**Hand-over note: visit to a maker of small turned parts**

The customer runs rows of CNC lathes on two shifts and can't find loaders. He wants a six-axis handling robot with a double three-jaw gripper, so that one visit to the chuck takes out the finished part and puts in the blank. Other shops ask for the same; we expect to sell 300 a year.

What it must do:
- Reach 1,440 mm from the base's turning axis to the wrist centre.
- Carry 8 kg at the tool flange, gripper included, with its centre of mass up to 100 mm ahead of the flange and 50 mm off its axis.
- Grip round parts of 18 to 25 mm, up to 0.5 kg each.
- Swing 300° about the base. The three main axes need 130°/s, the wrist axes 300°/s.
- Return to a point within ±0.1 mm.
- Weigh no more than 200 kg; his floor plates are moved with the robot on them.
- Live in coolant mist, splashes and chips, at 5 to 40 °C.
- Stay up and keep hold of the part when power or air fails, and restart without looking for its zero.

What it meets:
- Floor plate: four M16 threads on a 296 mm square, and two 12 mm pins 220 mm apart, 156 mm ahead of the centre.
- Tool face: ISO 9409-1-40-4-M6.
- Our cabinet: six 220 V servo drives, 24 V, air at 6 bar in a 6 mm hose. Earthing to IEC 60204-1.

Works cost, without cabinet: €12,000 at most.

We are a mid-sized machine builder with turning, milling, grinding, sheet-metal work, welding and assembly. Within a day's drive are iron and light-metal foundries, die casters, forges, extruders, gear cutters, plastics and rubber moulders, platers and board makers. Motors, gearboxes and pneumatics come from catalogues.

The designer's answer:

## What a stretched arm asks of each joint

I divide the reach into 155 mm from base axis to shoulder, a 614 mm upper arm, and a forearm of 640 mm set 200 mm above the elbow: 155 + 614 + √(640² + 200²) = 1,439.5 mm. The flange face lies 122 mm beyond the wrist centre.

The worst static case is the arm level and stretched. The payload alone asks 8 × 9.81 × 1.51 m = 118 N m of the shoulder. With the links I estimate 490 N m there and 170 at the elbow, to be confirmed by weighing. At the wrist the payload's lever is √(222² + 50²) = 228 mm: 18 N m, plus about 1 for the wrist itself.

| Axis | Needs, N m | Motor × ratio × efficiency | Reducer rated | Top speed |
|---|---|---|---|---|
| J1 turret | 70 kg m² (estimate) × 2.27 rad/s ÷ 0.4 s = 397 | 7.2 × 113 × 0.8 = 651 | 490 | 150°/s |
| J2 shoulder | 490 | 7.2 × 101 × 0.8 = 582 | 784 | 160°/s |
| J3 elbow | 170 | 7.2 × 81 × 0.8 = 467 | 245 | 170°/s |
| J4 roll | 19 | 0.64 × 75 × 0.7 = 34 | 39 | 375°/s |
| J5 bend | 19 | 0.64 × 80 × 0.7 = 36 | 24 | 375°/s |
| J6 flange | 8 × 9.81 × 0.05 = 4 | 0.32 × 50 × 0.7 = 11 | 11 | 550°/s |

J2 is the tight one, at 84% of what its motor gives.

## Where the motors and gears go

| Choice | Alternative | Why it loses |
|---|---|---|
| Cycloidal reducers at J1 to J3 | planetary | 3 arcmin of backlash is 1,440 × 0.00087 = 1.3 mm at the wrist |
| J3 motor at the elbow | at the shoulder, with a rod | saves 8.6 × 9.81 × 0.614 = 52 N m, which J2 can spare, but adds a rod and its bearings |
| J5 motor inside the forearm, with a belt | straight on the bend axis | its body would stand out 116 mm beside the fork, inside the lathe |
| J6 motor in the wrist body | in the elbow, with nested shafts and bevel gears | the motor weighs only 0.54 kg and straddles the bend axis |

One type of 1.5 kW motor serves J1, J2 and J3. The elbow needs only 170 ÷ (81 × 0.8) = 2.6 N m of its 7.2, but 900 motors of one type a year help the price. J4 to J6 use strain-wave units, which are only 30 to 49 mm long.

Each motor has a spring-applied brake. At J2 it holds 16 × 101 = 1,616 N m. Absolute encoders keep their count from two cells, each fused and separated by diodes, so that one can be changed at a time.

## A one-sided arm must resist twist

The upper arm stands on one side, so the reducers' own bearings carry it and no second pivot needs aligning. The price is twist: about 44 kg beyond the elbow hangs 168 mm beside the arm's middle plane, 44 × 9.81 × 0.168 = 73 N m, and the J3 motor's overhang adds about 11. Between its hubs the arm is therefore a closed box with walls of mostly 7 to 9 mm. Three 34 mm holes support its core and let the sand out. The conduit lies in a trough under a sheet cover.

The output screws would crush cast aluminium. Steel rings spread their load at J2, J3 and J5. At J2, friction holds 0.15 × 12 × 49 kN × 0.06 m = 5,290 N m against a peak of 1,700.

## Getting fifteen lines through turning joints

A hose looped round the base would catch on things during a 300° swing, so J1 is hollow. Its motor stands behind the axis and drives an 80-tooth centre gear with a 23-tooth pinion. A steel tube keeps the gear grease from the cables, and an acetal liner of 37.5 mm bore keeps the cables off the steel. Rubber grips every line at both ends of the twist.

J4 is hollow too; its motor lies below with a belt. The J6 motor's leads enter the wrist through a hollow journal opposite the J5 reducer. Earth wires bond base, turret and upper arm; the motor cables' earth cores bond elbow, forearm and wrist, so no motor's fault current has to pass a bearing.

The grippers' air comes from two valves on the elbow. Four hoses run outside to the tool, with slack for J5 and J6.

## Pieces at 300 a year

| Pieces | Material | Process |
|---|---|---|
| Base, turret | ductile iron | sand cast, milled |
| Upper arm, elbow housing and cover, forearm and covers, wrist body | aluminium A356 | sand cast with cores, milled |
| Wrist nose, J6 motor flange, adapter, roll pulley, lead guide | aluminium 6061 | turned; drilled or milled where needed |
| Tool flange, roll flange, journal, J5 shaft and cap, cable tube | steel C45 | turned; running faces ground or chromed as needed |
| Pinion, centre gear | 16MnCr5 | turned, hobbed, case hardened, ground |
| Pressure rings | steel C45 | laser cut |
| Sheet brackets, trays, motor and connector plates, battery lid | mild steel | laser cut, bent where needed |
| Cable-box lid, arm cover, floor and valve plates | aluminium 5052 | laser cut |
| Fingers | steel C45 | milled, hardened |
| Harness seal and bush | nitrile rubber | compression moulded |

The cost limit settles the links. Milling them from solid wastes most of the block, and 300 a year doesn't repay die-casting dies. Sand casting asks for 1.2° of draft on most walls and 2 to 5 mm of stock on milled faces. Iron stays on the base's side of the shoulder joint, where its weight loads no lifting motor.

## Keeping coolant out and grease in

O-rings close the gearboxes of J1 to J3, the J5 cap and both sides of the J6 motor flange; the covers of elbow and forearm and the lids lie on a bead of silicone. J1 to J3 and J6 have lip seals. J4 and J5 have no separate lip seal at their outputs, so splashes can reach their bearings and wash out the grease. Each must get one before release. Only 2 mm is free behind the roll flange and 1 mm below the J5 reducer's case, and a seal like that of J6 is 7 mm wide; the room for it and its drag have to be worked out. Water that runs into the cup round the J1 reducer collects in a gutter below its seal and leaves by three 10 mm holes. The cycloidal gearboxes have grease plugs; J5 and J6 are greased for life.

## Building and servicing it

1. Screw the J1 reducer with its centre gear into the turret, set that on the base, and fit cable tube and motor.
2. Fit the J2 drive and the upper arm, then the elbow, built on the bench with J3 and J4.
3. Build the forearm with J5, wrist and J6, and screw it to the roll flange.
4. Draw the harness up from the base with bare contacts and click these into their plugs.
5. Close the covers, fill with grease, set the zeros with a 6 mm gauge key in each axis' notches, then fit valves and gripper.

Jack screws tension both belts. The J4 belt is gauged through a window in the cable box. The cells come out with their lid at the rear.

## Check against the brief

| Target | Verdict |
|---|---|
| Reach 1,440 mm | met to the nearest millimetre: 1,439.5 |
| 8 kg with the stated offsets | met at rest, on estimated link masses; J2 has the least reserve; acceleration at full load and the tilting load on the reducers' bearings to be tested |
| Parts of 18 to 25 mm | met: the fingers close to 16 and open to 28 |
| One visit to the chuck | not shown: J6 turns the second gripper in, but the fingertips swing 31 + 57 + 26 = 114 mm from its axis; the customer must tell us the room at his chuck |
| 300° swing | met: 340° |
| 130 and 300°/s | met: 150 and 375 at the slowest axes |
| ±0.1 mm | to be tested; no encoder sits at an output, so reducer wind-up counts, and so does backlash: 1 arcmin, usual for cycloidal units, is 0.4 mm at the wrist, so the program must approach each point from one side |
| 200 kg | to be weighed; 165 is an estimate from arms of this reach and payload |
| Coolant, chips, 5 to 40 °C | not met while J4 and J5 lack their seals; then to be tested, first at the outputs of J4 and J5 |
| Holds arm and part | met at rest, save for a long part's tilt: the brakes hold more than the static load of every axis, and the gripper springs give 3 × 45 × 0.15 = 20 N against the part's 5 N, which covers sliding; the tilt of a long part held level must be worked out from its length; to be tested in motion |
| Restart without homing | to be tested, with one cell removed |
| Floor plate, tool face, supplies | met: 18 mm holes on a 296 mm square, 12 mm holes 220 mm apart and 156 mm ahead; four M6 on a 40 mm circle; 220 V motors, 24 V brakes and valves, a 6 mm air union |
| IEC 60204-1 earthing | to be tested |
| €12,000 | not costed, which must be done from quotes before release; sand castings, one large motor type and catalogue drives serve it |

The gripper hoses hang more than 200 mm from the forearm's axis and can catch in a machine; one torn off at 6 bar lashes about. Before release a sprung guide on the forearm must draw in their slack, and whether it still pays out enough for J5 and J6 has to be tried through their full ranges. The model still lacks both this guide and the lip seals at J4 and J5.

Weak spots I accept:
- The J3 motor is heavier than the elbow needs.
- The 520 mm J5 belt has only about 6 mm to spare when it passes its pulley flange.
- In an overrun at full speed a stop pin bends and must be replaced. I accept this only if it still stops the loaded arm: before release the energy it takes up has to be worked out, and the stop tried.

design.py (build123d, millimetres) builds the pieces and their assembly, and ends with product, the parts list, where each made piece names the folder of its shop programs. Its other words: bodies: what moves as one, the first standing still; joins: how the copies of a body hold; joints: a tree, each at 0 in the pose drawn; stops: copies that meet at the end of a range; couples: gears, screws, belts and cables; cables: drawn only; order: each copy with the way it comes from, and how far; show: about six seconds of the product at work; stands: false if it is held, hung or bolted down; mounted: what a wall, door or bench holds; yearly: how many are made in a year; spec: the ratings, loads, sizes and flows of such a product; drives: what moves each axis; tools: tool points with their payload; unit: two parts of one bought reducer or screw. Part 1 of 6:

FILE: design.py
"""Six-axis handling robot, 8 kg, 1440 mm reach, with a double three-jaw gripper."""

import math
from functools import cache
from typing import NamedTuple

from build123d import *


# ---------------------------------------------------------------- axes and pose
SHOULDER_HEIGHT, SHOULDER_FORWARD = 450, 155
ARM_LENGTH, ROLL_OFFSET, FOREARM_LENGTH = 614, 200, 640
LEAN, DROOP = 10, 26

FLOOR = Location()  # base and turret
ARM = Pos(0, -SHOULDER_FORWARD, SHOULDER_HEIGHT) * Rot(-LEAN, 0, 0)  # on J2, z along the upper arm
ELBOW = ARM * Pos(0, 0, ARM_LENGTH) * Rot(LEAN + DROOP, 0, 0)  # on J3, the forearm along -y
WRIST = ELBOW * Pos(0, -FOREARM_LENGTH, ROLL_OFFSET)  # the wrist centre: J4 is y, J5 is z, J6 is x
TOOL = WRIST * Rot(-DROOP, 0, 0)

J2_AXIS, J3_AXIS, J4_AXIS = (-SHOULDER_FORWARD, SHOULDER_HEIGHT), (0, ARM_LENGTH), (0, ROLL_OFFSET)
ORIGIN, FLIP = (0, 0), Rot(0, 180, 0)
HEAVY_STOCK, STOCK, FINE_STOCK, DRAFT = 5, 3, 2, 1.2  # on the castings


def rounded(corners, radius):
    """A polygon with rounded corners."""
    with BuildSketch() as shape:
        Polygon(*corners, align=None)
        fillet(shape.vertices(), radius)
    return shape.sketch


def belted(*circles):
    """What a string encloses that runs counter-clockwise round circles (u, v, radius); a negative radius is a hollow."""
    runs = []
    for (u, v, r), (u2, v2, r2) in zip(circles, circles[1:] + circles[:1]):
        way = math.atan2(v2 - v, u2 - u) - math.acos((r - r2) / math.dist((u, v), (u2, v2)))
        out = Vector(math.cos(way), math.sin(way))
        runs.append(Edge.make_line(Vector(u, v) + out * r, Vector(u2, v2) + out * r2))
    arcs = [Edge.make_tangent_arc(a @ 1, a % 1, b @ 0) for a, b in zip(runs, runs[1:] + runs[:1])]
    return Face(Wire(runs + arcs))


def chamfered(profile):
    """Corners (radius, height); a third number chamfers that corner."""
    points = []
    for k, (r, z, *cut) in enumerate(profile):
        for r2, z2, *_ in [profile[k - 1], profile[(k + 1) % len(profile)]] if cut else []:
            share = cut[0] / math.dist((r, z), (r2, z2))
            points.append((r + (r2 - r) * share, z + (z2 - z) * share))
        points += [] if cut else [(r, z)]
    return points


def turned(profile, at=Location(), mode=Mode.ADD):
    """Revolves a profile about z."""
    section = Face(Wire.make_polygon([(r, 0, z) for r, z in chamfered(profile)]))
    add(at * Solid.revolve(section, 360, Axis.Z), mode=mode)


def flowing(rows):
    """A smooth body along y through rows (y, half width, bottom, top, height of the widest line, fullness below, fullness above)."""
    sections = []
    for y, half, low, high, mid, *full in rows:
        points = []
        for k in range(32):
            c, s = math.cos(k * math.pi / 16 + 0.1), math.sin(k * math.pi / 16 + 0.1)
            n = full[s > 0]
            r = (abs(c) ** n + abs(s) ** n) ** (-1 / n)
            points.append((half * r * c, y, mid + (high - mid if s > 0 else mid - low) * r * s))
        sections.append(Wire([Edge.make_spline(points, periodic=True, parameters=list(range(33)))]))
    return Solid.make_loft(sections)


def fresh(part):
    """The edges along which the last feature meets what was there."""
    return part.edges(Select.NEW)


def sleeve(inner, outer, low, high, mode=Mode.ADD):
    turned([(inner, low), (outer, low), (outer, high), (inner, high)], mode=mode)


def hexagon(across, low, high, mode=Mode.ADD):
    with BuildSketch(Plane.XY.offset(low)) as shape:
        RegularPolygon(across / 2, 6, major_radius=False)
    extrude(shape.sketch, amount=high - low, dir=(0, 0, 1), mode=mode)


def creases(part, least=20):
    """The edges whose faces meet at more than so many degrees."""
    beside = {}
    for face in part.faces():
        for edge in face.edges():
            beside.setdefault(edge, []).append(face)
    return [e for e, f in beside.items() if len(f) == 2 and f[0].normal_at(e @ 0.5).get_angle(f[1].normal_at(e @ 0.5)) > least]


# ---------------------------------------------------------------- machined features: one record serves the piece, its screws and its program
PITCH = {3: 0.5, 4: 0.7, 5: 0.8, 6: 1, 8: 1.25, 10: 1.5, 12: 1.75, 16: 2}  # ISO metric coarse
CLEARANCE = {3: 3.4, 4: 4.5, 5: 5.5, 6: 6.6, 8: 9, 10: 11}  # ISO 273, medium
COUNTERBORE = {3: 6.5, 4: 8, 5: 10, 6: 11, 8: 15, 10: 18}
HEAD = {3: (5.5, 2.5), 4: (7, 3), 5: (8.5, 4), 6: (10, 5), 8: (13, 6), 10: (16, 8), 12: (18, 10), 16: (24, 14)}  # ISO 4762: diameter, key
WAYS = {"+X": (1, 0, 0), "-X": (-1, 0, 0), "+Y": (0, 1, 0), "-Y": (0, -1, 0), "+Z": (0, 0, 1), "-Z": (0, 0, -1)}
UP = (Align.CENTER, Align.CENTER, Align.MIN)
DRILL_POINT = 140
PLAY, PRESS = 0.04, 0.02  # off the diameter of every pilot and spigot, and the interference of a bearing's tight ring or a pin's shank
SLIP, FLOAT = 0.02, 0.5  # its other ring slides, with so much room along the axis: the reducer opposite does the locating
DOWEL_D, DOWEL_LENGTH = 6, 18  # it fills the reamed depth of two blind holes, which shut it in
DIAMOND_LAND, DIAMOND_FLANK = 0.25, 30  # a pilot centres each joint, and a diamond pin only clocks it: the share of its diameter that a land is wide, and the slant of its flanks
FACE_GROOVES = {3: (4, 2.3), 1.5: (2, 1.15)}  # an O-ring's cord: width and depth
NOTCH, NOTCH_DEPTH = 6, 4  # each axis has two notches, one in either link, which a 6 mm gauge key brings in line at its zero
TICK, TICK_DEPTH = 1, 0.8


def aimed(origin, z, x=None):
    """A place whose z and x point the named ways."""
    return Location(Plane(origin, WAYS[x or ("+Y" if z[1] == "X" else "+X")], WAYS[z]))


def polar(radius, turn, about=ORIGIN):
    return about[0] + radius * math.cos(math.radians(turn)), about[1] + radius * math.sin(math.radians(turn))


def ring(d, count, start=0, about=ORIGIN):
    return [polar(d / 2, start + 360 * k / count, about) for k in range(count)]


def mirrored(*spots):
    return [(u * side, v) for u, v in spots for side in (-1, 1)]


def corners(u, v, about=ORIGIN):
    return [(about[0] + a * u, about[1] + b * v) for a, b in ((1, 1), (-1, 1), (-1, -1), (1, -1))]


class Side(NamedTuple):
    """A face square to an axis: the way it looks, and its coordinate. Spots on it are given by the other two coordinates, in order."""
    out: str
    level: float

    def raised(self, by):
        return Side(self.out, self.level + by * sum(WAYS[self.out]))

    def point(self, spot=ORIGIN):
        k = "XYZ".index(self.out[1])
        return (*spot[:k], self.level, *spot[k:])

    def at(self, spot=ORIGIN):
        return aimed(self.point(spot), self.out)


class Flat(NamedTuple):
    """Metal milled away over a side, up to rise above it; round if size is one number."""
    side: Side
    spot: tuple
    size: float | tuple
    rise: float
    corner: float = 0


class Seat(NamedTuple):
    """A stepped bore: (diameter, depth) from the mouth inward; each step has a lead-in."""
    side: Side
    spot: tuple
    steps: list
    lead: float = 0.8


class Groove(NamedTuple):
    """The face groove of an O-ring of that bore."""
    side: Side
    spot: tuple
    bore: float
    cord: float = 3

    @property
    def width(self):
        return FACE_GROOVES[self.cord][0]

    @property
    def depth(self):
        return FACE_GROOVES[self.cord][1]


class Slot(NamedTuple):
    """The cut of an end mill between two spots of a side, which is its floor."""
    side: Side
    start: tuple
    end: tuple
    width: float = NOTCH
    rise: float = NOTCH_DEPTH + 1


class Holes(NamedTuple):
    """Holes of one size. A blind thread or reamed hole is drilled deeper than depth; sink is a counterbore above the side: (diameter, height)."""
    side: Side
    spots: list
    d: float
    depth: float
    through: bool = True
    pitch: float = 0
    reamed: bool = False
    sink: tuple = ()

    @property
    def drill(self):
        return round(self.d - self.pitch + 0.001, 1) if self.pitch else self.d - 0.2 * self.reamed

    @property
    def drilled(self):
        return self.depth + (0 if self.through else 3 * self.pitch + 1.5 * self.reamed)


class Bolts(NamedTuple):
    """Socket cap screws that clamp a piece, grip thick, on the side of a tapped one."""
    frame: Location
    side: Side
    spots: list
    size: int
    grip: float
    length: int

    def tapped(self, through=0, side=None, spots=None):
        depth = through or math.ceil(self.length - self.grip + 2 * PITCH[self.size])
        return Holes(side or self.side, spots or self.spots, self.size, depth, bool(through), PITCH[self.size])

    def clear(self, sunk=0, side=None, spots=None):
        return Holes(side or self.side.raised(self.grip), spots or self.spots, CLEARANCE[self.size], self.grip, sink=(COUNTERBORE[self.size], sunk) if sunk else ())

    def places(self):
        return [self.frame * self.side.raised(self.grip).at(spot) for spot in self.spots]


def notch(face, outer, inner, about=ORIGIN):
    """A mastering notch in a face, from one radius to another along the first coordinate."""
    return Slot(face.raised(-NOTCH_DEPTH), (about[0] + outer, about[1]), (about[0] + inner, about[1]))


def ticks(out, radius, turns, start, end, axis=0):
    """The ticks of a scale on a round face, at so many degrees from the side that it is cut from."""
    return [Slot(Side(out, axis).raised(high - TICK_DEPTH), (across, start), (across, end), TICK, 2 * TICK_DEPTH) for turn in turns for high, across in [polar(radius, turn)]]


def hole_profile(h):
    low, tip = -h.drilled, h.drill / 2 / math.tan(math.radians(DRILL_POINT / 2))
    mouth = [(0, h.sink[1]), (h.sink[0] / 2, h.sink[1]), (h.sink[0] / 2, 0), (h.d / 2, 0)] if h.sink else [(0, 0.5), (h.d / 2, 0.5)]
    if h.through:
        return [*mouth, (h.d / 2, low - 0.5), (0, low - 0.5)]
    return [*mouth, (h.d / 2, -h.depth), *([(h.drill / 2, -h.depth), (h.drill / 2, low)] if h.drill < h.d else []), (0, low - tip)]


def seat_profile(seat):
    profile, top = [(0, 0.01), (seat.steps[0][0] / 2 + seat.lead + 0.01, 0.01)], 0
    for k, (d, depth) in enumerate(seat.steps):
        profile += [(d / 2 + seat.lead, -top)] * bool(k) + [(d / 2, -top - seat.lead), (d / 2, -depth)]
        top = depth
    return profile + [(0, -top)]


def machine(*features):
    """Cuts flats, seats, grooves, slots and holes out of the piece in hand."""
    for f in features:
        if isinstance(f, Flat):
            with BuildSketch(Plane(f.side.at(f.spot))) as shape:
                if not isinstance(f.size, tuple):
                    Circle(f.size / 2)
                elif f.corner:
                    RectangleRounded(*f.size, f.corner)
                else:
                    Rectangle(*f.size)
            extrude(shape.sketch, amount=f.rise, dir=WAYS[f.side.out], mode=Mode.SUBTRACT)
        elif isinstance(f, Seat):
            turned(seat_profile(f), f.side.at(f.spot), Mode.SUBTRACT)
        elif isinstance(f, Groove):
            inner, outer = (f.bore + f.cord - f.width) / 2, (f.bore + f.cord + f.width) / 2
            turned([(inner, 0.01), (outer, 0.01), (outer, -f.depth), (inner, -f.depth)], f.side.at(f.spot), Mode.SUBTRACT)
        elif isinstance(f, Slot):
            start, end = Vector(f.side.point(f.start)), Vector(f.side.point(f.end))
            with BuildSketch(Plane((start + end) / 2, end - start, WAYS[f.side.out])) as shape:
                SlotCenterToCenter((end - start).length, f.width)
            extrude(shape.sketch, amount=f.rise, dir=WAYS[f.side.out], mode=Mode.SUBTRACT)
        else:
            with Locations(*[f.side.at(spot) for spot in f.spots]):
                turned(hole_profile(f), mode=Mode.SUBTRACT)


# ---------------------------------------------------------------- the links as cast, with their machining stock
FOOT_SIZE, FOOT_HEIGHT, BASE_HEIGHT = 344, 16, 190
BASE_LOW_R, BASE_TOP_R, BASE_CUP_R, BASE_CUP_FLOOR = 146, 125, 115, 154
BOX_WIDTH, BOX_HEIGHT, BOX_BACK = 248, 150, 214  # the connector box at the rear
STOP_RADIUS, STOP_PAD, STOP_BOSS_R = 190, 174, 20  # the J1 stop stands behind the axis


@cache
def base_skin():
    with BuildPart() as base:
        turned([(0, 0), (BASE_LOW_R, 0), (BASE_TOP_R, BASE_HEIGHT), (0, BASE_HEIGHT)], Rot(0, 0, -90))
        with BuildSketch(Plane.XY.offset(-STOCK)):
            with Locations((0, BOX_BACK + HEAVY_STOCK)):
                RectangleRounded(BOX_WIDTH, 210, 12, align=(Align.CENTER, Align.MAX))
        box = extrude(amount=BOX_HEIGHT + STOCK, taper=DRAFT, mode=Mode.PRIVATE)
        add(box.solid().fillet(6, box.faces().sort_by(Axis.Z)[-1].edges()))
        fillet([e for e in fresh(base) if e.bounding_box().max.Z > 1], 5)
        with BuildSketch(Plane.XY.offset(-STOCK)):
            RectangleRounded(FOOT_SIZE, FOOT_SIZE, 28)
        foot = extrude(amount=FOOT_HEIGHT + STOCK, taper=2, mode=Mode.PRIVATE)
        add(foot.solid().fillet(3, foot.faces().sort_by(Axis.Z)[-1].edges()))
        fillet([e for e in fresh(base) if e.bounding_box().min.Z > FOOT_HEIGHT - 0.1 and e.center().Y < 100], 4)
        with BuildSketch(Plane.XY.offset(BOX_HEIGHT - 8)):  # pad of the stop
            with Locations((0, STOP_RADIUS - 32)):
                SlotCenterToCenter(64, 2 * STOP_BOSS_R + 4, rotation=90)
        extrude(amount=STOP_PAD + STOCK - BOX_HEIGHT + 8, taper=3)
        with BuildSketch(Plane.XY.offset(BASE_HEIGHT)):  # the cup round the reducer
            Circle(BASE_CUP_R + 2)
        cup = extrude(amount=BASE_CUP_FLOOR - BASE_HEIGHT, taper=3, mode=Mode.PRIVATE)
        add(cup.solid().fillet(4, cup.faces().sort_by(Axis.Z)[0].edges()), mode=Mode.SUBTRACT)
    return base.part


BARREL_R, BARREL_HALF = 128, 100
DISC_R, DISC_LOW, DISC_TOP = 124, 196, 270  # the turret's plate
DISC_PLAN = [(0, 0, DISC_R), (58, 158, 20), (0, 100, 80), (-58, 158, 20), (0, 0, DISC_R), (-76, -108, 24), (0, -110, 24), (76, -108, 24)]
DISC_SIDE = [(-150, DISC_LOW - 6), (132, DISC_LOW - 6), (196, 256), (196, DISC_TOP), (-150, DISC_TOP)]
PEDESTAL = [(-112, 245), (-46, 245), (-46, 440), (-180, 440), (-254, 372), (-126, 280)]
J2_STOP_SPOTS, J2_STOP_FACE = [polar(160, -51.5, J2_AXIS), polar(190, -81, J2_AXIS)], -120  # the rear and the front one
J1_DOG = [(-STOP_RADIUS - 16, DISC_LOW - 4), (-120, DISC_LOW - 4), (-120, 326), (-160, 326), (-STOP_RADIUS - 16, 236)]  # the rib that meets the J1 stop
EYE_SPOT, EYE_PAD = (0, -200), 594  # the front lifting eye, on the barrel
CONDUIT_CORNER, CONDUIT_TILT = (-104, 92, 257), 15  # the conduit begins far behind J2, where the upper arm never comes
CONDUIT_PAD, CONDUIT_PAD_SIZE = polar(18, -CONDUIT_TILT, CONDUIT_CORNER[1:]), (38, 56)
GEAR_MODULE, GEAR_TEETH, PINION_TEETH = 2, 80, 23  # the J1 spur stage
PINION_Y, J1_MOTOR_Z, TUBE_BOSS_Z = GEAR_MODULE * (GEAR_TEETH + PINION_TEETH) / 2, 286, 284


@cache
def turret_skin():
    with BuildPart() as upright:
        with BuildSketch(Plane.YZ):
            Polygon(*PEDESTAL, align=None)
            with Locations(J2_AXIS):
                Circle(BARREL_R + 1)
            fillet([v for v in vertices() if abs(math.dist((v.X, v.Y), J2_AXIS) - BARREL_R) > 3], 14)
            fillet([v for v in vertices() if abs(math.dist((v.X, v.Y), J2_AXIS) - BARREL_R - 1) < 0.01 and v.Y < SHOULDER_HEIGHT - 20], 30)
        extrude(amount=BARREL_HALF + STOCK, taper=DRAFT, both=True)
        with BuildSketch(Plane.YZ):  # the boss of the front eye
            with Locations((EYE_SPOT[1], EYE_PAD + STOCK)):
                RectangleRounded(36, 50, 4, align=(Align.CENTER, Align.MAX))
        extrude(amount=18, taper=DRAFT, both=True)
    with BuildPart() as turret:
        extrude(Plane.YZ * rounded(DISC_SIDE, 6), amount=DISC_R + 4, taper=DRAFT, both=True)
        extrude(Plane.XY.offset(DISC_LOW - 10) * belted(*DISC_PLAN), amount=100, dir=(0, 0, 1), mode=Mode.INTERSECT)
        add(upright.part)
        with BuildSketch(Plane.YZ):  # the seat of the J1 motor
            with Locations((PINION_Y, J1_MOTOR_Z + STOCK + 1)):
                RectangleRounded(140, 34, 4, align=(Align.CENTER, Align.MAX))
        extrude(amount=69, taper=DRAFT, both=True)
        fillet(fresh(turret), 2)
        with BuildSketch(Plane.YZ):  # the boss round the cable tube
            with Locations((0, TUBE_BOSS_Z)):
                RectangleRounded(104, 26, 4, align=(Align.CENTER, Align.MAX))
        extrude(amount=50, taper=DRAFT, both=True)
        extrude(Plane.YZ * rounded(J1_DOG, 5), amount=12, taper=DRAFT, both=True)
        with BuildSketch(Plane.YZ):  # the bosses of the J2 stops
            with Locations(*J2_STOP_SPOTS):
                Circle(STOP_BOSS_R + 2)
        extrude(amount=J2_STOP_FACE - STOCK, taper=DRAFT)
        with BuildSketch(Plane.YZ.offset(-50)):  # the pad of the conduit's bracket
            with Locations(CONDUIT_PAD):
                RectangleRounded(*CONDUIT_PAD_SIZE, 8, rotation=-CONDUIT_TILT)
        extrude(amount=CONDUIT_CORNER[0] - STOCK + 50, taper=DRAFT)
    return turret.part


ARM_LOW_FACE, ARM_INNER, ARM_HIGH_FACE, ARM_OUTER = -107, -123, -72, -213
POINTER_X, POINTER_Z, POINTER_SIZE = -121, 158, (16, 56, 3)
ARM_CRANK = [(ARM_LOW_FACE + 5, -140), (ARM_LOW_FACE + 5, 106), (ARM_INNER, 136), (ARM_INNER, 445), (-101, 505), (ARM_HIGH_FACE + 4, 552), (ARM_HIGH_FACE + 4, 715),
             (-110, 715), (-110, 608), (ARM_OUTER - 5, 436), (ARM_OUTER - 5, 130), (-159, 0), (-150, -55), (-150, -140)]  # seen from the front
ARM_SIDE = [(0, 0, 118), (110, 138, -30), (130, 520, -60), (0, ARM_LENGTH, 78), (-130, 520, -60), (-110, 138, -30)]  # seen from the side
LUG_TURN, LUG_FROM, LUG_TO, LUG_FOOT, LUG_OUTER = 43, 112, 184, (70, 215), -162  # the lug on its back has a radial face for the rear stop of J2


@cache
def arm_skin():
    with BuildPart() as lug:
        extrude(Plane.YZ.offset(ARM_INNER) * rounded([polar(LUG_FROM, LUG_TURN), polar(LUG_TO, LUG_TURN), LUG_FOOT], 6), amount=ARM_INNER - LUG_OUTER, dir=(-1, 0, 0))
        with BuildSketch(Plane.XZ):
            with Locations((ARM_INNER, 0)):
                Rectangle(ARM_INNER - LUG_OUTER, ARM_LENGTH, align=(Align.MAX, Align.CENTER))
        extrude(amount=-LUG_TO, taper=DRAFT, mode=Mode.INTERSECT)
    with BuildPart() as arm:
        extrude(Plane.XZ * rounded(ARM_CRANK, 16), amount=125, taper=DRAFT, both=True)
        extrude(Plane.YZ.offset(-250) * belted(*ARM_SIDE), amount=200, dir=(1, 0, 0), mode=Mode.INTERSECT)
        fillet(creases(arm.part), 4)
        add(Pos(-4, 0, 0) * lug.part)
        with BuildSketch(Plane.YZ.offset(ARM_INNER - 4)):  # the pad of the zero pointer
            with Locations((0, POINTER_Z)):
                RectangleRounded(26, 60, 6)
        extrude(amount=4 + POINTER_X - ARM_INNER + FINE_STOCK, taper=3)
    return arm.part


ELBOW_FRONT, ELBOW_BACK, ELBOW_R, ELBOW_LOW, ELBOW_FULL = -247, -60, 74, 88, 3.5
ELBOW_ROWS = [(y, ELBOW_R, low, ROLL_OFFSET + ELBOW_R, ROLL_OFFSET, full, 2) for y, low, full in [
    (ELBOW_FRONT - HEAVY_STOCK - 1, ROLL_OFFSET - ELBOW_R, 2), (-226, 120, 2.1), (-202, 102, 2.7), (-178, 91, 3.3), (-154, ELBOW_LOW, ELBOW_FULL), (-130, ELBOW_LOW, ELBOW_FULL),
    (-106, ELBOW_LOW, ELBOW_FULL), (-82, ELBOW_LOW, ELBOW_FULL), (ELBOW_BACK + HEAVY_STOCK + 1, ELBOW_LOW, ELBOW_FULL)]]
J3_BOSS_R, J3_BOSS_LEFT, J3_MOTOR_X = 84, -65, 49
ELBOW_NECK = [(-186, 122), (-62, -50), (-10, 0), (-22, 76), (-66, 76), (-66, 122)]
NECK_POCKET = [(-147, 84), (-94, 10), (-100, 84)]
CABLE_BOX, CABLE_BOX_SIZE, CABLE_BOX_FACE = (-143, 150), (86, 88), -109  # its middle (y, z), its length and height, the face of its lid
VALVE_PAD, VALVE_PAD_SIZE, VALVE_PAD_Z = (0, -126), (64, 92), 280
J3_STOP_SPOT = polar(114, 132.5)  # one pin serves both ends of the range


@cache
def elbow_skin():
    with BuildPart() as elbow:
        add(flowing(ELBOW_ROWS))
        with BuildSketch(Plane.YZ):  # draft on both ends
            with Locations(((ELBOW_FRONT + ELBOW_BACK) / 2, ROLL_OFFSET)):
                Rectangle(ELBOW_BACK - ELBOW_FRONT + 2 * HEAVY_STOCK, 4 * ELBOW_R)
        extrude(amount=ELBOW_R + 5, taper=DRAFT, both=True, mode=Mode.INTERSECT)
        extrude(Plane.YZ * rounded(ELBOW_NECK, 8), amount=40, taper=2, both=True)
        fillet(fresh(elbow), 4)
        turned([(0, J3_BOSS_LEFT - STOCK), (J3_BOSS_R - 0.5, J3_BOSS_LEFT - STOCK), (J3_BOSS_R + 1, 0), (J3_BOSS_R - 0.2, J3_MOTOR_X + STOCK), (0, J3_MOTOR_X + STOCK)], Rot(0, 90, 0))
        fillet(fresh(elbow), 4)
        with BuildSketch(Plane.YZ):
            with Locations(J3_STOP_SPOT, (J3_STOP_SPOT[0] + 16, J3_STOP_SPOT[1] - 18)):
                Circle(STOP_BOSS_R + 1)
            make_hull()
        extrude(amount=J3_BOSS_LEFT - STOCK, taper=DRAFT)
        with BuildSketch(Plane.YZ):
            with Locations(CABLE_BOX):
                RectangleRounded(CABLE_BOX_SIZE[0] + 4, CABLE_BOX_SIZE[1] + 4, 8)
        extrude(amount=CABLE_BOX_FACE - STOCK, taper=DRAFT)
        fillet(fresh(elbow), 4)
        with BuildSketch(Plane.YZ):
            with Locations((VALVE_PAD[1], VALVE_PAD_Z + STOCK)):
                RectangleRounded(VALVE_PAD_SIZE[1], 25, 4, align=(Align.CENTER, Align.MAX))
        extrude(amount=VALVE_PAD_SIZE[0] / 2, taper=DRAFT, both=True)
        for side in (1, -1):  # pockets in the neck
            extrude(Plane.YZ.offset(42 * side) * rounded(NECK_POCKET, 7), amount=34, dir=(-side, 0, 0), taper=4, mode=Mode.SUBTRACT)
    return elbow.part


FORK_R, FORK_HALF, FORK_LENGTH = 47, 64, 235  # the round ends, half the height, and from end centre to end centre
FOREARM_BACK, FLANGE_R, FLANGE_FRONT = 391, 70, 379
NECK_ROWS = [(225, 44, -60, 60, 0, 3.6, 3.6), (265, 43, -57, 57, 0, 3.1, 3.1), (305, 40, -47, 47, 0, 2.5, 2.5), (345, 37, -39, 39, 0, 2.1, 2.1), (385, 36, -36, 36, 0, 2, 2)]
RIB_WIDTH, SIDE_RIB = 20, [(-38, 225), (38, 225), (69, 389), (-69, 389)]
HOSE_PAD = (212, 0)  # on the left side (y, z)


@cache
def forearm_skin():
    with BuildPart() as flange:
        with BuildSketch():
            with Locations((0, FLANGE_FRONT - 2.5)):
                Rectangle(3 * FLANGE_R, FOREARM_BACK - FLANGE_FRONT + 6.5, align=(Align.CENTER, Align.MIN))
        extrude(amount=FLANGE_R + 2, taper=DRAFT, both=True)
        with Locations((0, FOREARM_BACK, 0)):
            Cylinder(FLANGE_R, 60, rotation=(90, 0, 0), mode=Mode.INTERSECT)
    with BuildPart() as forearm:
        add(flowing(NECK_ROWS))
        with BuildSketch():  # the ribs above and below
            with Locations((0, FORK_LENGTH + 25)):
                Rectangle(RIB_WIDTH + 2, 130, align=(Align.CENTER, Align.MIN))
        rib = extrude(amount=FORK_HALF - 1, taper=DRAFT, both=True, mode=Mode.PRIVATE).solid()
        add(rib.fillet(2, [e for e in rib.edges().filter_by(Axis.Y) if abs(e.center().Z) > 1]))
        fillet([e for e in fresh(forearm) if e.length > 100], 2.5)
        with BuildSketch():  # the ribs at the sides
            Polygon(*SIDE_RIB, align=None)
        rib = extrude(amount=7, taper=3, both=True, mode=Mode.PRIVATE).solid()
        add(rib.fillet(2.5, [e for e in rib.edges() if abs(e.center().Z) > 6 and abs(e.center().X) > 1]))
        fillet([e for e in fresh(forearm) if e.bounding_box().size.Y > 50], 4)
        with BuildSketch():  # the fork
            with Locations((0, FORK_LENGTH / 2)):
                SlotCenterToCenter(FORK_LENGTH, 2 * FORK_R + 2.6, rotation=90)
        extrude(amount=FORK_HALF + FINE_STOCK, taper=DRAFT, both=True)
        add(flange.part)
        with BuildSketch():  # the pad of the hose bracket
            with Locations((-FORK_R, HOSE_PAD[0])):
                RectangleRounded(15, 44, 3)
        extrude(amount=11, taper=3, both=True)
    return forearm.part


COVER_HEIGHT, COVER_RIM, COVER_LOW_R, COVER_TOP_R, COVER_WALL = 23, 4, 44, 32, 4


@cache
def forearm_cover_skin():
    with BuildPart() as cover:
        with BuildSketch(Plane.XY.offset(-FINE_STOCK)):
            SlotCenterToCenter(FORK_LENGTH, 2 * FORK_R + 0.2, rotation=90)
        extrude(amount=COVER_RIM + FINE_STOCK, taper=2)
        fillet(cover.faces().sort_by(Axis.Z)[-1].edges(), 1.5)
        for z, r in ((COVER_RIM, COVER_LOW_R), (COVER_HEIGHT, COVER_TOP_R)):
            with BuildSketch(Plane.XY.offset(z)):
                SlotCenterToCenter(FORK_LENGTH, 2 * r, rotation=90)
        loft(ruled=True)
        fillet(cover.faces().sort_by(Axis.Z)[-1].edges(), 3)
    return cover.part


WRIST_HALF, WRIST_HIGH, WRIST_BACK, WRIST_FRONT = 39, 40, 66, 72


@cache
def wrist_skin():
    with BuildPart() as wrist:
        with BuildSketch():
            with Locations((WRIST_FRONT + FINE_STOCK + 1, 0)):
                Rectangle(3 * WRIST_BACK, 2 * WRIST_HALF + 1, align=(Align.MAX, Align.CENTER))
            with Locations((WRIST_BACK, 0)):
                SlotCenterToCenter(2 * WRIST_BACK, 2 * WRIST_BACK + 1, mode=Mode.INTERSECT)
            fillet([v for v in vertices() if v.X < 0 and abs(v.Y) > 1], 6)
        extrude(amount=WRIST_HIGH, taper=DRAFT, both=True)
        fillet([e for e in wrist.edges() if abs(abs(e.center().Z) - WRIST_HIGH) < 0.01 and e.center().X < WRIST_FRONT], 3)
    return wrist.part


class Motor(NamedTuple):
    side: float
    body: float
    cap: float
    cap_d: float
    flange: float
    pilot: float
    pilot_height: float
    circle: float
    screw: int
    shaft: float
    shaft_length: float
    shoulder: float
    key: float
    plugs: tuple = ()  # power with brake, and encoder: (behind the flange, diameter, reach from the axis)
    outlet: tuple = ()  # or the outlet of two flying leads: its closed end and its mouth, behind the flange


LARGE_MOTOR = Motor(130, 135, 42, 104, 13, 110, 5, 145, 8, 22, 53, 8, 6, ((116, 32, 150), (156, 24, 112)))  # J1, J2, J3
SMALL_MOTOR = Motor(60, 92, 24, 54, 7, 50, 3, 70, 5, 11, 25, 4, 4, outlet=(104, 84))  # J4, J5
WRIST_MOTOR = Motor(40, 80, 20, 36, 5, 30, 2.5, 46, 3, 8, 25, 4, 3, outlet=(92, 74))  # J6
LEAD_D, LEAD_BEND, LEAD_OUTLET = 5, 16, (14, 7)  # the outlet's width and height
# Each lead ends in a connector that is coupled under a cover. Power and encoder have shells of different sizes, and J6 is keyed unlike J5 beside it, so that no wrong pair mates.
POWER_CONNECTOR, ENCODER_CONNECTOR, CONNECTOR_HEIGHT, CONNECTOR_FOOT = (12, 28), (8, 22), 10, (10, 7, 2)  # width and length; the foot's reach, width and thickness
KEY_X, KEY_Y = 1, -1  # the side of the shell's rib


class Reducer(NamedTuple):
    """Heights count from the output face toward the input."""
    ratio: float
    od: float
    body: float
    length: float
    flange: tuple
    case_circle: float
    case_count: int
    case_screw: int
    out_d: float
    out_circle: float
    out_count: int
    out_screw: int
    bore: float
    input_d: float
    crank_circle: float = 0

    def case_spots(self, about=ORIGIN):
        return ring(self.case_circle, self.case_count, 180 / self.case_count, about)

    def out_spots(self, about=ORIGIN):
        return ring(self.out_circle, self.out_count, 180 / self.out_count, about)

    def dowel_spot(self, about=ORIGIN):
        return polar(self.out_circle / 2, 120, about)

    @property
    def grip(self):
        return self.flange[1] - self.flange[0]


J1_REDUCER = Reducer(32.54, 222, 182, 66, (22, 46), 204, 8, 10, 150, 112, 9, 10, 49, 60, 104)  # cycloidal, hollow, size 50C
J2_REDUCER = Reducer(101, 222, 190, 84, (20, 42), 206, 16, 8, 160, 120, 12, 10, 30, 20, 88)  # cycloidal, size 80E
J3_REDUCER = Reducer(81, 133, 113, 62, (18, 36), 123, 16, 5, 94, 70, 9, 8, 30, 20, 58)  # cycloidal, size 25N
J4_REDUCER = Reducer(50, 115, 90, 48.5, (12, 21), 102, 12, 4, 76, 57, 12, 4, 29, 35)  # strain wave, hollow, size 25
J5_REDUCER = Reducer(80, 70, 56, 30, (18, 30), 63, 12, 3, 46, 34, 12, 4, 19, 18)  # strain wave, flat, size 20, open at the back
J6_REDUCER = Reducer(50, 63, 48, 36, (26, 34), 56, 8, 3, 38, 17, 6, 4, 7, 15)  # strain wave, compact, size 17
J1_OUTPUT_Z, J2_OUTPUT_X, J3_OUTPUT_X, J4_OUTPUT_Y, J5_OUTPUT_Z, J6_OUTPUT_X = 150, -112, -76, -234, 32, 92
J2_MOTOR_X, J4_MOTOR_Y, J5_MOTOR_Z, J6_MOTOR_X = 33, -151, 54, 44
J1_INPUT_D, J1_INPUT_TOP, J1_INPUT_CIRCLE = 90, 76, 77  # the flange that takes the centre gear
J4_INPUT_D, J4_INPUT_END, J4_INPUT_CIRCLE = 42, 54.5, 35.5  # the end that takes the pulley
J1_BEARING, J5_BEARING, INPUT_BEARING = (60, 78, 10), (40, 52, 7), (10, 19, 5)  # bore, outside, width
J1_SEAL, J6_SEAL = (45, 62, 8), (50, 60, 7)
J1_BEARING_Z, J5_BEARING_Z = 257, -39
J5_DOWEL, J5_DOWEL_SPOTS = (4, 10), J5_REDUCER.out_spots()[::6]  # two places on the output's circle take dowels, the others screws
J5_SCREW_SPOTS = [spot for spot in J5_REDUCER.out_spots() if spot not in J5_DOWEL_SPOTS]
# The J5 input shaft runs in two bearings, one in the reducer's output and one in a cap, so that the belt does not pull on the wave generator
CAP_PILOT, CAP_FLANGE, INPUT_KEY, J5_HUB_Z = (44, 2), 3, (3, 8), 15

BELT_PITCH, BELT_WIDTH, SMALL_TEETH, ROLL_TEETH = 5, 9, 24, 36  # HTD 5M
J4_BELT_TEETH, J4_CENTRES = 56, 64.29
J5_BELT_TEETH, J5_CENTRES = 104, 200
J4_SLACK, J5_SLACK, BELT_TAKE_UP = 7, 10, 2  # each motor slides in to pass its belt over a pulley, and a jack screw pushes it out
PULLEY_HUB, PULLEY_FLANGE, PULLEY_FACE, PULLEY_START = 6.5, 1, 10.5, 7  # the hub begins 7 before the motor's flange
BELT_MIDDLE = PULLEY_START + PULLEY_HUB + PULLEY_FLANGE + PULLEY_FACE / 2
J1_MOTOR_SPOT, J4_MOTOR_SPOT, J5_MOTOR_SPOT = (0, PINION_Y), (0, ROLL_OFFSET - J4_CENTRES), (0, J5_CENTRES)


# ---------------------------------------------------------------- where the pieces meet
class Clip(NamedTuple):
    """A rubber-lined clamp: what it holds, its band's width, its screw, and how far that stands from the middle."""
    d: float
    width: float
    screw: int
    reach: float

    @property
    def height(self):
        return self.d / 2 + 3


PLATE_MIDDLE, PLATE_SIZE, PLATE_THICK = 77, (230, 128), 4  # the connector plate
POWER_SOCKET, SIGNAL_SOCKET = ((60, 29), 83, 60), ((60, -29), 70, 48)  # heavy-duty housings 10B and 6B, one above the other with their levers outward: spot, screw spacing, cut-out length
SOCKET_SCREWS_ACROSS, SOCKET_CUT_OUT, SOCKET_FLANGE = 32, 35, 4
AIR_INLET, USER_SOCKET, EARTH_SPOTS, BASE_EARTH_SPOT = (-4, 35), (-4, 0), [(5, 14), (-13, 14)], (-34, 59)
HARNESS_CORNER, HARNESS_CLAMP = (-4, -39), (100, 9)  # the bracket on the plate's back: its bend, and the clamp's screw on its leaf
FLOOR_PLATE, FLOOR_RECESS, FLOOR_SPOTS, WEEP_SPOT, WEEP_D = (276, 3), 3.5, ring(262, 6), (0, -115), 5  # it shuts the base from below, but for a weep hole
LID_SPOT, LID_SIZE, LID_WINDOW, LID_THICK = (-60, 0), (54, 84), (40, 62), 3
BOARD_SIZE, BOARD_HOLES, BOARD_THICK, STANDOFF = (76, 90), corners(34, 41), 1.6, 35
TUBE_D, TUBE_BORE, TUBE_FLANGE, TUBE_LENGTH, BASE_DECK = 45, 41, (86, 5), 145, 132  # the J1 cable tube, and the underside that it is screwed to
SEAL_SIZE, SEAL_THICK, SEAL_SPOTS, SPACER, SEAL_PLATE_THICK = (94, 52), 12, corners(39, 12), (8, 10), 3  # the rubber over the tube is squeezed down to its spacers
SPACER_Z = TUBE_BOSS_Z - (SEAL_SPOTS[0][0] - SPACER[0] / 2) * math.tan(math.radians(DRAFT))
BUNDLE_X, BUNDLE_SPOTS, BUNDLE_SIZES = -4.7, [ORIGIN, *ring(19, 9, 200)], (9, *[LEAD_D] * 7, 6, LEAD_D)  # the lines to the elbow: nine round the J3 motor's
TURRET_LINES = [((11, 5), 9), ((4.3, 12.6), 5), ((11, -5), 9), ((4.3, -12.6), 5)]  # beside them in the tube: power and encoder of J1 and J2
EARTH_D, TURRET_EARTH_SLOT, ARM_EARTH_SLOT = 3, (-2, 14.6), polar(13, 180)  # the turret's earth wire in the tube, and the upper arm's in the conduit
HARNESS = [*[((BUNDLE_X + u, v), d) for (u, v), d in zip(BUNDLE_SPOTS, BUNDLE_SIZES)], *TURRET_LINES, (TURRET_EARTH_SLOT, EARTH_D)]  # they lie so from the bush in the base to the seal
EARTH_BAR, EARTH_BAR_SPOT, EARTH_BAR_SPOTS = (76, 9, 10), (51, 8), mirrored((34, 0))  # on the harness bracket's leaf
EARTH_WAYS, EARTH_WAY_PITCH, EARTH_WAY_D, EARTH_WAY_Z = 9, 6.5, 4.5, 4
GEAR_Z, PINION_Z, PINION_LENGTH = J1_OUTPUT_Z + J1_INPUT_TOP, 232, 46
ZERO_FLAT, ZERO_BLOCK, ZERO_BLOCK_X = 575, (46, 34, 22), -77
CONDUIT_D, CONDUIT_THREAD, CONDUIT_REACH, CONDUIT_SCREWS, CONDUIT_BRACKET_RISE = 35, 40, 76, (15, 22), 8
BRACKET_THICK, HOSE_BRACKET_THICK, WASHER = 5, 3, (5.3, 10, 1)
CONDUIT_CLIP, HARNESS_CLIP, SLEEVE_CLIP, CLIP_FOOT = Clip(CONDUIT_D, 15, 6, 30), Clip(40, 15, 6, 32), Clip(25, 15, 6, 25), 2
LEAD_CLIP, ROLL_CLIP, ROLL_LAY = Clip(2 * LEAD_D, 10, 4, 13), Clip(12, 10, 4, 14), mirrored((LEAD_D / 2, -LEAD_D / 2), (LEAD_D / 2, LEAD_D / 2))  # round two leads, and round the four that pass the roll tube
SLEEVE_WALL, SLEEVE_BEND, SLEEVE_LAY = 2, 30, 0.8  # across the turret a sleeve draws the lines to the elbow together until they touch
SLEEVE_CLIP_X, SLEEVE_CLIP_SPOT = -111.5, (34, 21)  # its clamps: on the turret's plate, and the screw of that on the flange of the conduit's bracket
SLEEVE_CLIP_Z = DISC_TOP + (SLEEVE_CLIP_X + SLEEVE_CLIP.width / 2) * math.tan(math.radians(DRAFT))
TRAY_THICK, ELBOW_TRAY_CORNER, FOREARM_TRAY_Y = 3, (-35, 218), 237  # a tray at either end of J4's twist carries the clamp of the four lines and the motors' connectors
ELBOW_CONNECTOR_SPOTS, FOREARM_CONNECTOR_SPOTS = [(22, 89, 1), (22, 76, -1)], [(35, -7, -1), (35, 7, 1), (77, -24, 1), (77, 24, -1)]  # power and encoder in turn: x, y, the side of the foot
CLIP_X, CLIP_HEIGHTS, ARM_EARTH_Z = -171, (235, 350), 322  # the bosses in the upper arm
HUB_THICK, PRESSURE_RING_THICK, PRESSURE_RING_WIDTH = 18, 5, 24  # steel rings spread the load of the output screws over the arm's hubs
WRIST_HUB_THICK, J5_RING_THICK, J5_RING_WIDTH = 5, 2, 9  # and a third over the wrist's
ARM_COVER_THICK, BOX_LID_THICK, BOX_GLAND, MOTOR_PLATE_THICK = 3, 3, (7, 7), 5
ROLL_FLANGE_D, ROLL_FLANGE_THICK, ROLL_SPIGOT, ROLL_CIRCLE = 130, 15, (90, 3), 118
ROLL_TUBE = (25, 2, 174)  # diameter, wall, length
ELBOW_COVER_BACK, ELBOW_COVER_WALL = 26, 5
GLAND_SPOTS, SPLIT_GLAND_SPOT = mirrored((20, 238)), (14, 176)  # in the elbow cover: air and valve leads, and the J3 leads, whose plugs pass the hole
J3_LEADS = [((3.5, 0), 9), ((-6, 0), LEAD_D)]  # in that gland's insert
VALVE_PLATE, VALVE_Y, VALVE_BODY, VALVE_HOLES = (68, 90, 8), -104, (67, 35, 22), mirrored((11, 13))
HOSE_FACE, HOSE_CORNER_Y, HOSE_DROP = -52, 253, 12  # the unions stand behind the fingers' reach at the end of J5
HOSE_D, UNION_THREAD, UNION_SPOTS = 6, 12, corners(9, 9, (26, 0))
TENSION_BLOCK, TENSION_Y, TAB_Y, JACK_LENGTH = (30, 12, 10), 104, -78, 30  # the J5 belt's jack screw pushes the motor plate's tab
J4_JACK, J4_JACK_TOP = (6, 30), VALVE_PAD_Z - 3  # that of the J4 belt lies under the valve plate, and pushes on a tongue of the motor plate
JOURNAL_FLANGE, LEAD_CLIP_Y = 7, 98
NOSE_FLANGE, NOSE_D, NOSE_LENGTH, NOSE_PILOT = 9, 68, 40, 66
TOOL_FACE = 122
ISO_D, ISO_RECESS, ISO_CIRCLE, ISO_PIN_TURN = 50, 25, 40, 45  # ISO 9409-1-40-4-M6
ISO_PIN = polar(ISO_CIRCLE / 2, ISO_PIN_TURN)
ADAPTER_D, ADAPTER_RIM, ADAPTER_BAND, ADAPTER_END, ADAPTER_BORE = 58, (64, 8), (60, 22), 176, 22
GRIPPER_X, GRIPPER_Z, GRIPPER_D, GRIPPER_CIRCLE, GRIPPER_HEIGHT, JAW_TOP, JAW_STROKE = 207, 31, 62, 50, 46, 57, 6
GRIPPER_PILOT, JAW_SCREWS, JAW_TURNS = 20, [(18.5, 0), (26.5, 0)], (60, 180, 300)
FINGER_FROM, FINGER_TO, FINGER_WIDTH, FINGER_FOOT, FINGER_HEIGHT, FINGER_ROUND = 11, 31, 12, 6, 26, 3
SERRATION_PITCH, SERRATION_DEPTH, SERRATIONS = 2, 0.9, 8  # across the gripping face, so that the work cannot slide out

PLATE_AT = aimed((0, BOX_BACK, PLATE_MIDDLE), "+Y", "-X")
BATTERY_LID_AT = PLATE_AT * Pos(*LID_SPOT, PLATE_THICK)
BOARD_AT = PLATE_AT * Pos(*LID_SPOT, -STANDOFF) * Rot(0, 180, 0)
HARNESS_BRACKET_AT = PLATE_AT * aimed((*HARNESS_CORNER, 0), "+Y", "-Z")
J1_AT = Pos(0, 0, J1_OUTPUT_Z)
J2_CASE_AT, J2_CARRIER_AT = aimed((J2_OUTPUT_X, *J2_AXIS), "+X"), ARM * aimed((J2_OUTPUT_X, 0, 0), "+X")
J3_CASE_AT, J3_CARRIER_AT = ELBOW * aimed((J3_OUTPUT_X, 0, 0), "+X"), ARM * aimed((J3_OUTPUT_X, *J3_AXIS), "+X")
J4_AT = ELBOW * aimed((0, J4_OUTPUT_Y, ROLL_OFFSET), "+Y")
J5_AT = WRIST * Pos(0, 0, J5_OUTPUT_Z)
J5_CAP_AT = J5_AT * Pos(0, 0, J5_REDUCER.length)
J6_CASE_AT, J6_OUTPUT_AT = (frame * aimed((J6_OUTPUT_X, 0, 0), "-X") for frame in (WRIST, TOOL))
LARGE_MOTORS_AT = [aimed((*J1_MOTOR_SPOT, J1_MOTOR_Z), "-Z", "+X"), aimed((J2_MOTOR_X, *J2_AXIS), "-X", "-Z"), ELBOW * aimed((J3_MOTOR_X, 0, 0), "-X", "-Z")]
SMALL_MOTORS_AT = [ELBOW * aimed((0, J4_MOTOR_Y, J4_MOTOR_SPOT[1]), "-Y", "+X"), WRIST * aimed((*J5_MOTOR_SPOT, J5_MOTOR_Z), "+Z", "-Y")]
WRIST_MOTOR_AT = WRIST * aimed((J6_MOTOR_X, 0, 0), "+X", "-Z")
ROLL_FLANGE_AT = ELBOW * aimed((0, J4_OUTPUT_Y, ROLL_OFFSET), "-Y")
ROLL_PULLEY_AT = J4_AT * Pos(0, 0, J4_INPUT_END)
CONDUIT_BRACKET_AT = Pos(CONDUIT_CORNER) * Rot(-CONDUIT_TILT, 0, 0) * aimed((0, 0, 0), "+Y", "-X")
BOX_LID_AT = ELBOW * Side("-X", CABLE_BOX_FACE).at(CABLE_BOX)
CONDUIT_GLANDS_AT = [CONDUIT_BRACKET_AT * Pos(CONDUIT_REACH, 0, 0) * FLIP, BOX_LID_AT * Pos(*BOX_GLAND, BOX_LID_THICK)]
SLEEVE_CLIPS_AT = [aimed((SLEEVE_CLIP_X, 0, SLEEVE_CLIP_Z), "+Z", "-Y"), CONDUIT_BRACKET_AT * aimed((BRACKET_THICK, *SLEEVE_CLIP_SPOT), "+X", "-Y") * Pos(-SLEEVE_CLIP.reach, 0)]
ELBOW_TRAY_AT = ELBOW * aimed(Side("+Y", ELBOW_BACK).point(ELBOW_TRAY_CORNER), "-X", "+Y")
FOREARM_TRAY_AT = WRIST * aimed((0, FOREARM_TRAY_Y, -FORK_HALF - TRAY_THICK), "+Z", "-Y")
HOSE_BRACKET_AT = WRIST * aimed((HOSE_FACE, HOSE_CORNER_Y, HOSE_PAD[1] - HOSE_DROP), "-Y", "-X")
VALVES_AT = [ELBOW * Pos(0, VALVE_Y, VALVE_PAD_Z + VALVE_PLATE[2] + k * VALVE_BODY[2]) for k in range(2)]
GRIPPERS_AT = [TOOL * aimed((GRIPPER_X, 0, GRIPPER_Z), "+Z"), TOOL * aimed((GRIPPER_X, 0, -GRIPPER_Z), "-Z")]
JAWS_AT = [at * Rot(0, 0, turn) for at in GRIPPERS_AT for turn in JAW_TURNS]

COVER_SPOTS = [(0, -41), *mirrored((41, 66), (41, FORK_LENGTH - 66)), (0, FORK_LENGTH + 41)]
FLANGE_SPOTS = [spot for turn in (31, 59) for spot in ring(ROLL_CIRCLE, 4, turn)]
TOP = Side("+Z", 0)


def motor_spots(motor, about=ORIGIN):
    return ring(motor.circle, 4, 45, about)


def socket_spots(socket):
    return corners(socket[1] / 2, SOCKET_SCREWS_ACROSS / 2, socket[0])


def foot_spots(connectors):
    return [(x, y + side * CONNECTOR_FOOT[0]) for x, y, side in connectors]


# All screws are set with thread locker. Class 12.9 in steel and iron and on the pressure rings; under heads that bear on aluminium, class 8.8 and its torque.
# By friction alone (0.15) the output screws of J2 hold 5300 N m and those of J3 1450, more than the drives' peaks and brakes; the rings press on the hubs with under 75 MPa.
# Those of J5 hold 190 N m, 118 at the low end of their preload; its case screws hold 150 at the low end; its brake gives 104. That ring presses with under 100 MPa.
BOLTS = {
    "J1 output screw": Bolts(FLOOR, Side("-Z", J1_OUTPUT_Z), J1_REDUCER.out_spots(), 10, J1_OUTPUT_Z - BASE_DECK, 35),
    "Tube screw": Bolts(FLOOR, Side("-Z", BASE_DECK), ring(74, 4, 45), 5, TUBE_FLANGE[1], 14),
    "Plate screw": Bolts(FLOOR, Side("+Y", BOX_BACK), corners(108, 57, (0, PLATE_MIDDLE)) + corners(10, 57, (0, PLATE_MIDDLE)), 5, PLATE_THICK, 12),
    "Socket screw": Bolts(PLATE_AT, TOP.raised(PLATE_THICK), socket_spots(POWER_SOCKET) + socket_spots(SIGNAL_SOCKET), 4, SOCKET_FLANGE, 8),
    "Earth screw": Bolts(PLATE_AT, Side("-Z", 0), EARTH_SPOTS, 4, 1, 5),
    "Base earth screw": Bolts(FLOOR, Side("-Z", BASE_DECK), [BASE_EARTH_SPOT], 4, 1, 8),
    "Harness bracket screw": Bolts(PLATE_AT, TOP, [(HARNESS_CORNER[0] + x, HARNESS_CORNER[1] + 18) for x in (-9, 9)], 4, PLATE_THICK, 8),
    "Harness clamp screw": Bolts(HARNESS_BRACKET_AT, TOP.raised(BRACKET_THICK), [HARNESS_CLAMP], HARNESS_CLIP.screw, CLIP_FOOT, 14),
    "Earth bar screw": Bolts(HARNESS_BRACKET_AT, TOP.raised(BRACKET_THICK), [(EARTH_BAR_SPOT[0] + x, EARTH_BAR_SPOT[1]) for x, _ in EARTH_BAR_SPOTS], 4, EARTH_BAR[2], 16),
    "Turret earth screw": Bolts(FLOOR, Side("+Z", J1_MOTOR_Z), corners(62.5, 62.5, J1_MOTOR_SPOT)[::-2], 4, 1, 8),
    "Turret clip screw": Bolts(FLOOR, Side("+Z", SLEEVE_CLIP_Z), [(SLEEVE_CLIP_X, -SLEEVE_CLIP.reach)], SLEEVE_CLIP.screw, CLIP_FOOT, 12),
    "Bracket clip screw": Bolts(CONDUIT_BRACKET_AT, Side("+X", BRACKET_THICK), [SLEEVE_CLIP_SPOT], SLEEVE_CLIP.screw, CLIP_FOOT, 8),

    "Harness seal screw": Bolts(FLOOR, Side("+Z", SPACER_Z), SEAL_SPOTS, 4, SPACER[1] + SEAL_PLATE_THICK, 20),
    "Battery lid screw": Bolts(PLATE_AT, TOP.raised(PLATE_THICK), corners(21, 36.5, LID_SPOT), 3, LID_THICK, 6),
    "Holder screw": Bolts(BATTERY_LID_AT, Side("-Z", 0), [(0, -15), (0, 15)], 3, 3, 6),
    "Standoff screw": Bolts(BOARD_AT, Side("-Z", -STANDOFF), BOARD_HOLES, 3, PLATE_THICK, 10),
    "Board screw": Bolts(BOARD_AT, TOP, BOARD_HOLES, 3, BOARD_THICK, 6),
    "J1 case screw": Bolts(FLOOR, Side("-Z", DISC_LOW), J1_REDUCER.case_spots(), 10, J1_REDUCER.grip, 40),
    "Gear screw": Bolts(FLOOR, Side("+Z", GEAR_Z), ring(J1_INPUT_CIRCLE, 6), 5, 18, 25),
    "Pinion screw": Bolts(FLOOR, Side("-Z", PINION_Z), [J1_MOTOR_SPOT], 6, 3, 16),
    "J1 motor screw": Bolts(FLOOR, Side("+Z", J1_MOTOR_Z), motor_spots(LARGE_MOTOR, J1_MOTOR_SPOT), 8, LARGE_MOTOR.flange, 25),
    "J2 case screw": Bolts(FLOOR, Side("-X", J2_OUTPUT_X + J2_REDUCER.flange[1]), J2_REDUCER.case_spots(J2_AXIS), 8, J2_REDUCER.grip, 35),
    "J2 motor screw": Bolts(FLOOR, Side("+X", J2_MOTOR_X), motor_spots(LARGE_MOTOR, J2_AXIS), 8, LARGE_MOTOR.flange, 25),
    "J2 input screw": Bolts(LARGE_MOTORS_AT[1], TOP.raised(LARGE_MOTOR.shaft_length + 1), [ORIGIN], 6, 20, 35),
    "Zero block screw": Bolts(FLOOR, Side("+Z", ZERO_FLAT), [(ZERO_BLOCK_X + 15, J2_AXIS[0] + y) for y in (-9, 9)], 5, 16, 25),
    "Conduit bracket screw": Bolts(FLOOR, Side("-X", CONDUIT_CORNER[0]), ring(2 * CONDUIT_SCREWS[0], 2, 90 - CONDUIT_TILT, polar(CONDUIT_SCREWS[1], -CONDUIT_TILT, CONDUIT_CORNER[1:])), 6, BRACKET_THICK, 14),
    "J2 output screw": Bolts(ARM, Side("-X", J2_OUTPUT_X), J2_REDUCER.out_spots(), 10, HUB_THICK + PRESSURE_RING_THICK, 40),
    "J3 output screw": Bolts(ARM, Side("-X", J3_OUTPUT_X), J3_REDUCER.out_spots(J3_AXIS), 8, HUB_THICK + PRESSURE_RING_THICK, 35),
    "Arm cover screw": Bolts(ARM, Side("-X", ARM_OUTER), mirrored((66, 175), (62, 380)), 6, ARM_COVER_THICK, 14),
    "Clip screw": Bolts(ARM, Side("-X", CLIP_X), [(CONDUIT_CLIP.reach, z) for z in CLIP_HEIGHTS], CONDUIT_CLIP.screw, CLIP_FOOT, 12),
    "Arm earth screw": Bolts(ARM, Side("-X", CLIP_X), [(CONDUIT_CLIP.reach, ARM_EARTH_Z)], 4, 1, 10),
    "Pointer screw": Bolts(ARM, Side("+X", POINTER_X), [(0, POINTER_Z + z) for z in (-16, 18)], 4, POINTER_SIZE[2], 10),
    "J3 case screw": Bolts(ELBOW, Side("-X", J3_OUTPUT_X + J3_REDUCER.flange[1]), J3_REDUCER.case_spots(), 5, J3_REDUCER.grip, 30),
    "J3 motor screw": Bolts(ELBOW, Side("+X", J3_MOTOR_X), motor_spots(LARGE_MOTOR), 8, LARGE_MOTOR.flange, 25),
    "J3 input screw": Bolts(LARGE_MOTORS_AT[2], TOP.raised(LARGE_MOTOR.shaft_length + 1), [ORIGIN], 6, 20, 35),
    "Box lid screw": Bolts(ELBOW, Side("-X", CABLE_BOX_FACE), corners(34, 35, CABLE_BOX), 4, BOX_LID_THICK, 10),
    "J4 case screw": Bolts(ELBOW, Side("-Y", J4_OUTPUT_Y + J4_REDUCER.flange[1]), J4_REDUCER.case_spots(J4_AXIS), 4, J4_REDUCER.grip, 20),
    "Roll pulley screw": Bolts(ROLL_PULLEY_AT, TOP, ring(J4_INPUT_CIRCLE, 6), 3, 6, 10),
    "J4 motor screw": Bolts(SMALL_MOTORS_AT[0], Side("-Z", 0), motor_spots(SMALL_MOTOR), 5, SMALL_MOTOR.flange, 12),
    "J4 plate screw": Bolts(ELBOW, Side("+Y", J4_MOTOR_Y - MOTOR_PLATE_THICK), corners(39, 14, (0, J4_MOTOR_SPOT[1] + BELT_TAKE_UP)), 5, MOTOR_PLATE_THICK + WASHER[2], 16),
    "Elbow tray screw": Bolts(ELBOW, Side("+Y", ELBOW_BACK), [(ELBOW_TRAY_CORNER[0] - 17, ELBOW_TRAY_CORNER[1] + z) for z in (-6, 6)], 4, TRAY_THICK, 12),
    "Elbow clip screw": Bolts(ELBOW_TRAY_AT, TOP.raised(TRAY_THICK), [(18, 38)], ROLL_CLIP.screw, CLIP_FOOT, 5),
    "Elbow connector screw": Bolts(ELBOW_TRAY_AT, TOP.raised(TRAY_THICK), foot_spots(ELBOW_CONNECTOR_SPOTS), 3, CONNECTOR_FOOT[2], 5),
    "Elbow cover screw": Bolts(ELBOW, Side("+Y", ELBOW_BACK), [(0, 94), *mirrored((66, 178), (44, 250))], 5, 10, 20),
    "Valve plate screw": Bolts(ELBOW, Side("+Z", VALVE_PAD_Z), mirrored((19, VALVE_PAD[1] - 33)), 6, VALVE_PLATE[2], 20),
    "Valve screw": Bolts(VALVES_AT[0], TOP, VALVE_HOLES, 4, 2 * VALVE_BODY[2], 50),
    "J4 output screw": Bolts(ROLL_FLANGE_AT, TOP, J4_REDUCER.out_spots(), 4, 10, 16),
    "Forearm screw": Bolts(WRIST, Side("-Y", FOREARM_BACK), FLANGE_SPOTS, 6, FOREARM_BACK - FLANGE_FRONT, 25),
    "J5 case screw": Bolts(WRIST, Side("+Z", J5_OUTPUT_Z + J5_REDUCER.flange[0]), J5_REDUCER.case_spots(), 3, J5_REDUCER.grip + CAP_FLANGE, 22),
    "Journal screw": Bolts(WRIST, Side("-Z", -J5_OUTPUT_Z - J5_REDUCER.flange[0]), ring(J5_REDUCER.case_circle, 8, 22.5), 3, JOURNAL_FLANGE, 14),
    "Lead clip screw": Bolts(WRIST, Side("-Z", -FORK_HALF), [(LEAD_CLIP.reach, LEAD_CLIP_Y)], LEAD_CLIP.screw, CLIP_FOOT, 10),
    "Forearm tray screw": Bolts(WRIST, Side("-Z", -FORK_HALF), mirrored((27, 113), (29, 223)), 4, TRAY_THICK, 12),
    "Forearm clip screw": Bolts(FOREARM_TRAY_AT, Side("-X", 0), [(ROLL_CLIP.reach, 29)], ROLL_CLIP.screw, CLIP_FOOT, 5),
    "Forearm connector screw": Bolts(FOREARM_TRAY_AT, Side("-Z", 0), foot_spots(FOREARM_CONNECTOR_SPOTS), 3, CONNECTOR_FOOT[2], 5),
    "J5 motor screw": Bolts(SMALL_MOTORS_AT[1], Side("-Z", 0), motor_spots(SMALL_MOTOR), 5, SMALL_MOTOR.flange, 12),
    "J5 plate screw": Bolts(WRIST, Side("+Z", J5_MOTOR_Z), mirrored((20, J5_CENTRES - 55), (12, J5_CENTRES + 43)), 5, MOTOR_PLATE_THICK + WASHER[2], 14),
    "Tension block screw": Bolts(WRIST, Side("+Z", FORK_HALF), mirrored((10, TENSION_Y)), 3, 6, 12),
    "Jack screw": Bolts(WRIST, Side("-Y", J5_CENTRES + TAB_Y - JACK_LENGTH), [(0, FORK_HALF + TENSION_BLOCK[2] / 2)], 4, 0, JACK_LENGTH),
    "Top cover screw": Bolts(WRIST, Side("+Z", FORK_HALF), COVER_SPOTS, 4, COVER_RIM - 0.5, 10),
    "Bottom cover screw": Bolts(WRIST, Side("-Z", -FORK_HALF), COVER_SPOTS, 4, COVER_RIM - 0.5, 10),
    "Hose bracket screw": Bolts(WRIST, Side("-X", HOSE_FACE), ring(22, 2, 0, HOSE_PAD), 4, HOSE_BRACKET_THICK, 10),
    "J5 output screw": Bolts(WRIST, Side("-Z", J5_OUTPUT_Z), J5_SCREW_SPOTS, 4, WRIST_HUB_THICK + J5_RING_THICK, 14),
    "Nose screw": Bolts(WRIST, Side("+X", WRIST_FRONT), corners(31, 32), 5, NOSE_FLANGE, 20),
    "J6 case screw": Bolts(J6_CASE_AT, TOP.raised(J6_REDUCER.flange[0]), J6_REDUCER.case_spots(), 3, J6_OUTPUT_X - J6_REDUCER.flange[0] - J6_MOTOR_X, 30),
    "J6 motor screw": Bolts(WRIST_MOTOR_AT, Side("-Z", 0), motor_spots(WRIST_MOTOR), 3, WRIST_MOTOR.flange, 12),
    "J6 input screw": Bolts(WRIST_MOTOR_AT, TOP.raised(WRIST_MOTOR.shaft_length + 0.5), [ORIGIN], 3, 3.5, 12),
    "J6 output screw": Bolts(TOOL, Side("+X", J6_OUTPUT_X), J6_REDUCER.out_spots(), 4, 14, 20),
    "Adapter screw": Bolts(TOOL, Side("+X", TOOL_FACE), ring(ISO_CIRCLE, 4), 6, 12, 20),
    "Bracket screw": Bolts(TOOL, Side("+X", ADAPTER_END), ring(ISO_CIRCLE, 4, 45), 5, 20, 30),
    "Upper gripper screw": Bolts(TOOL, Side("+Z", GRIPPER_Z), ring(GRIPPER_CIRCLE, 3, 0, (GRIPPER_X, 0)), 4, 18, 25),
    "Lower gripper screw": Bolts(TOOL, Side("-Z", -GRIPPER_Z), ring(GRIPPER_CIRCLE, 3, 0, (GRIPPER_X, 0)), 4, 18, 25),
}
FINGER_BOLTS = Bolts(FLOOR, TOP.raised(JAW_TOP), JAW_SCREWS, 3, FINGER_FOOT, 12)
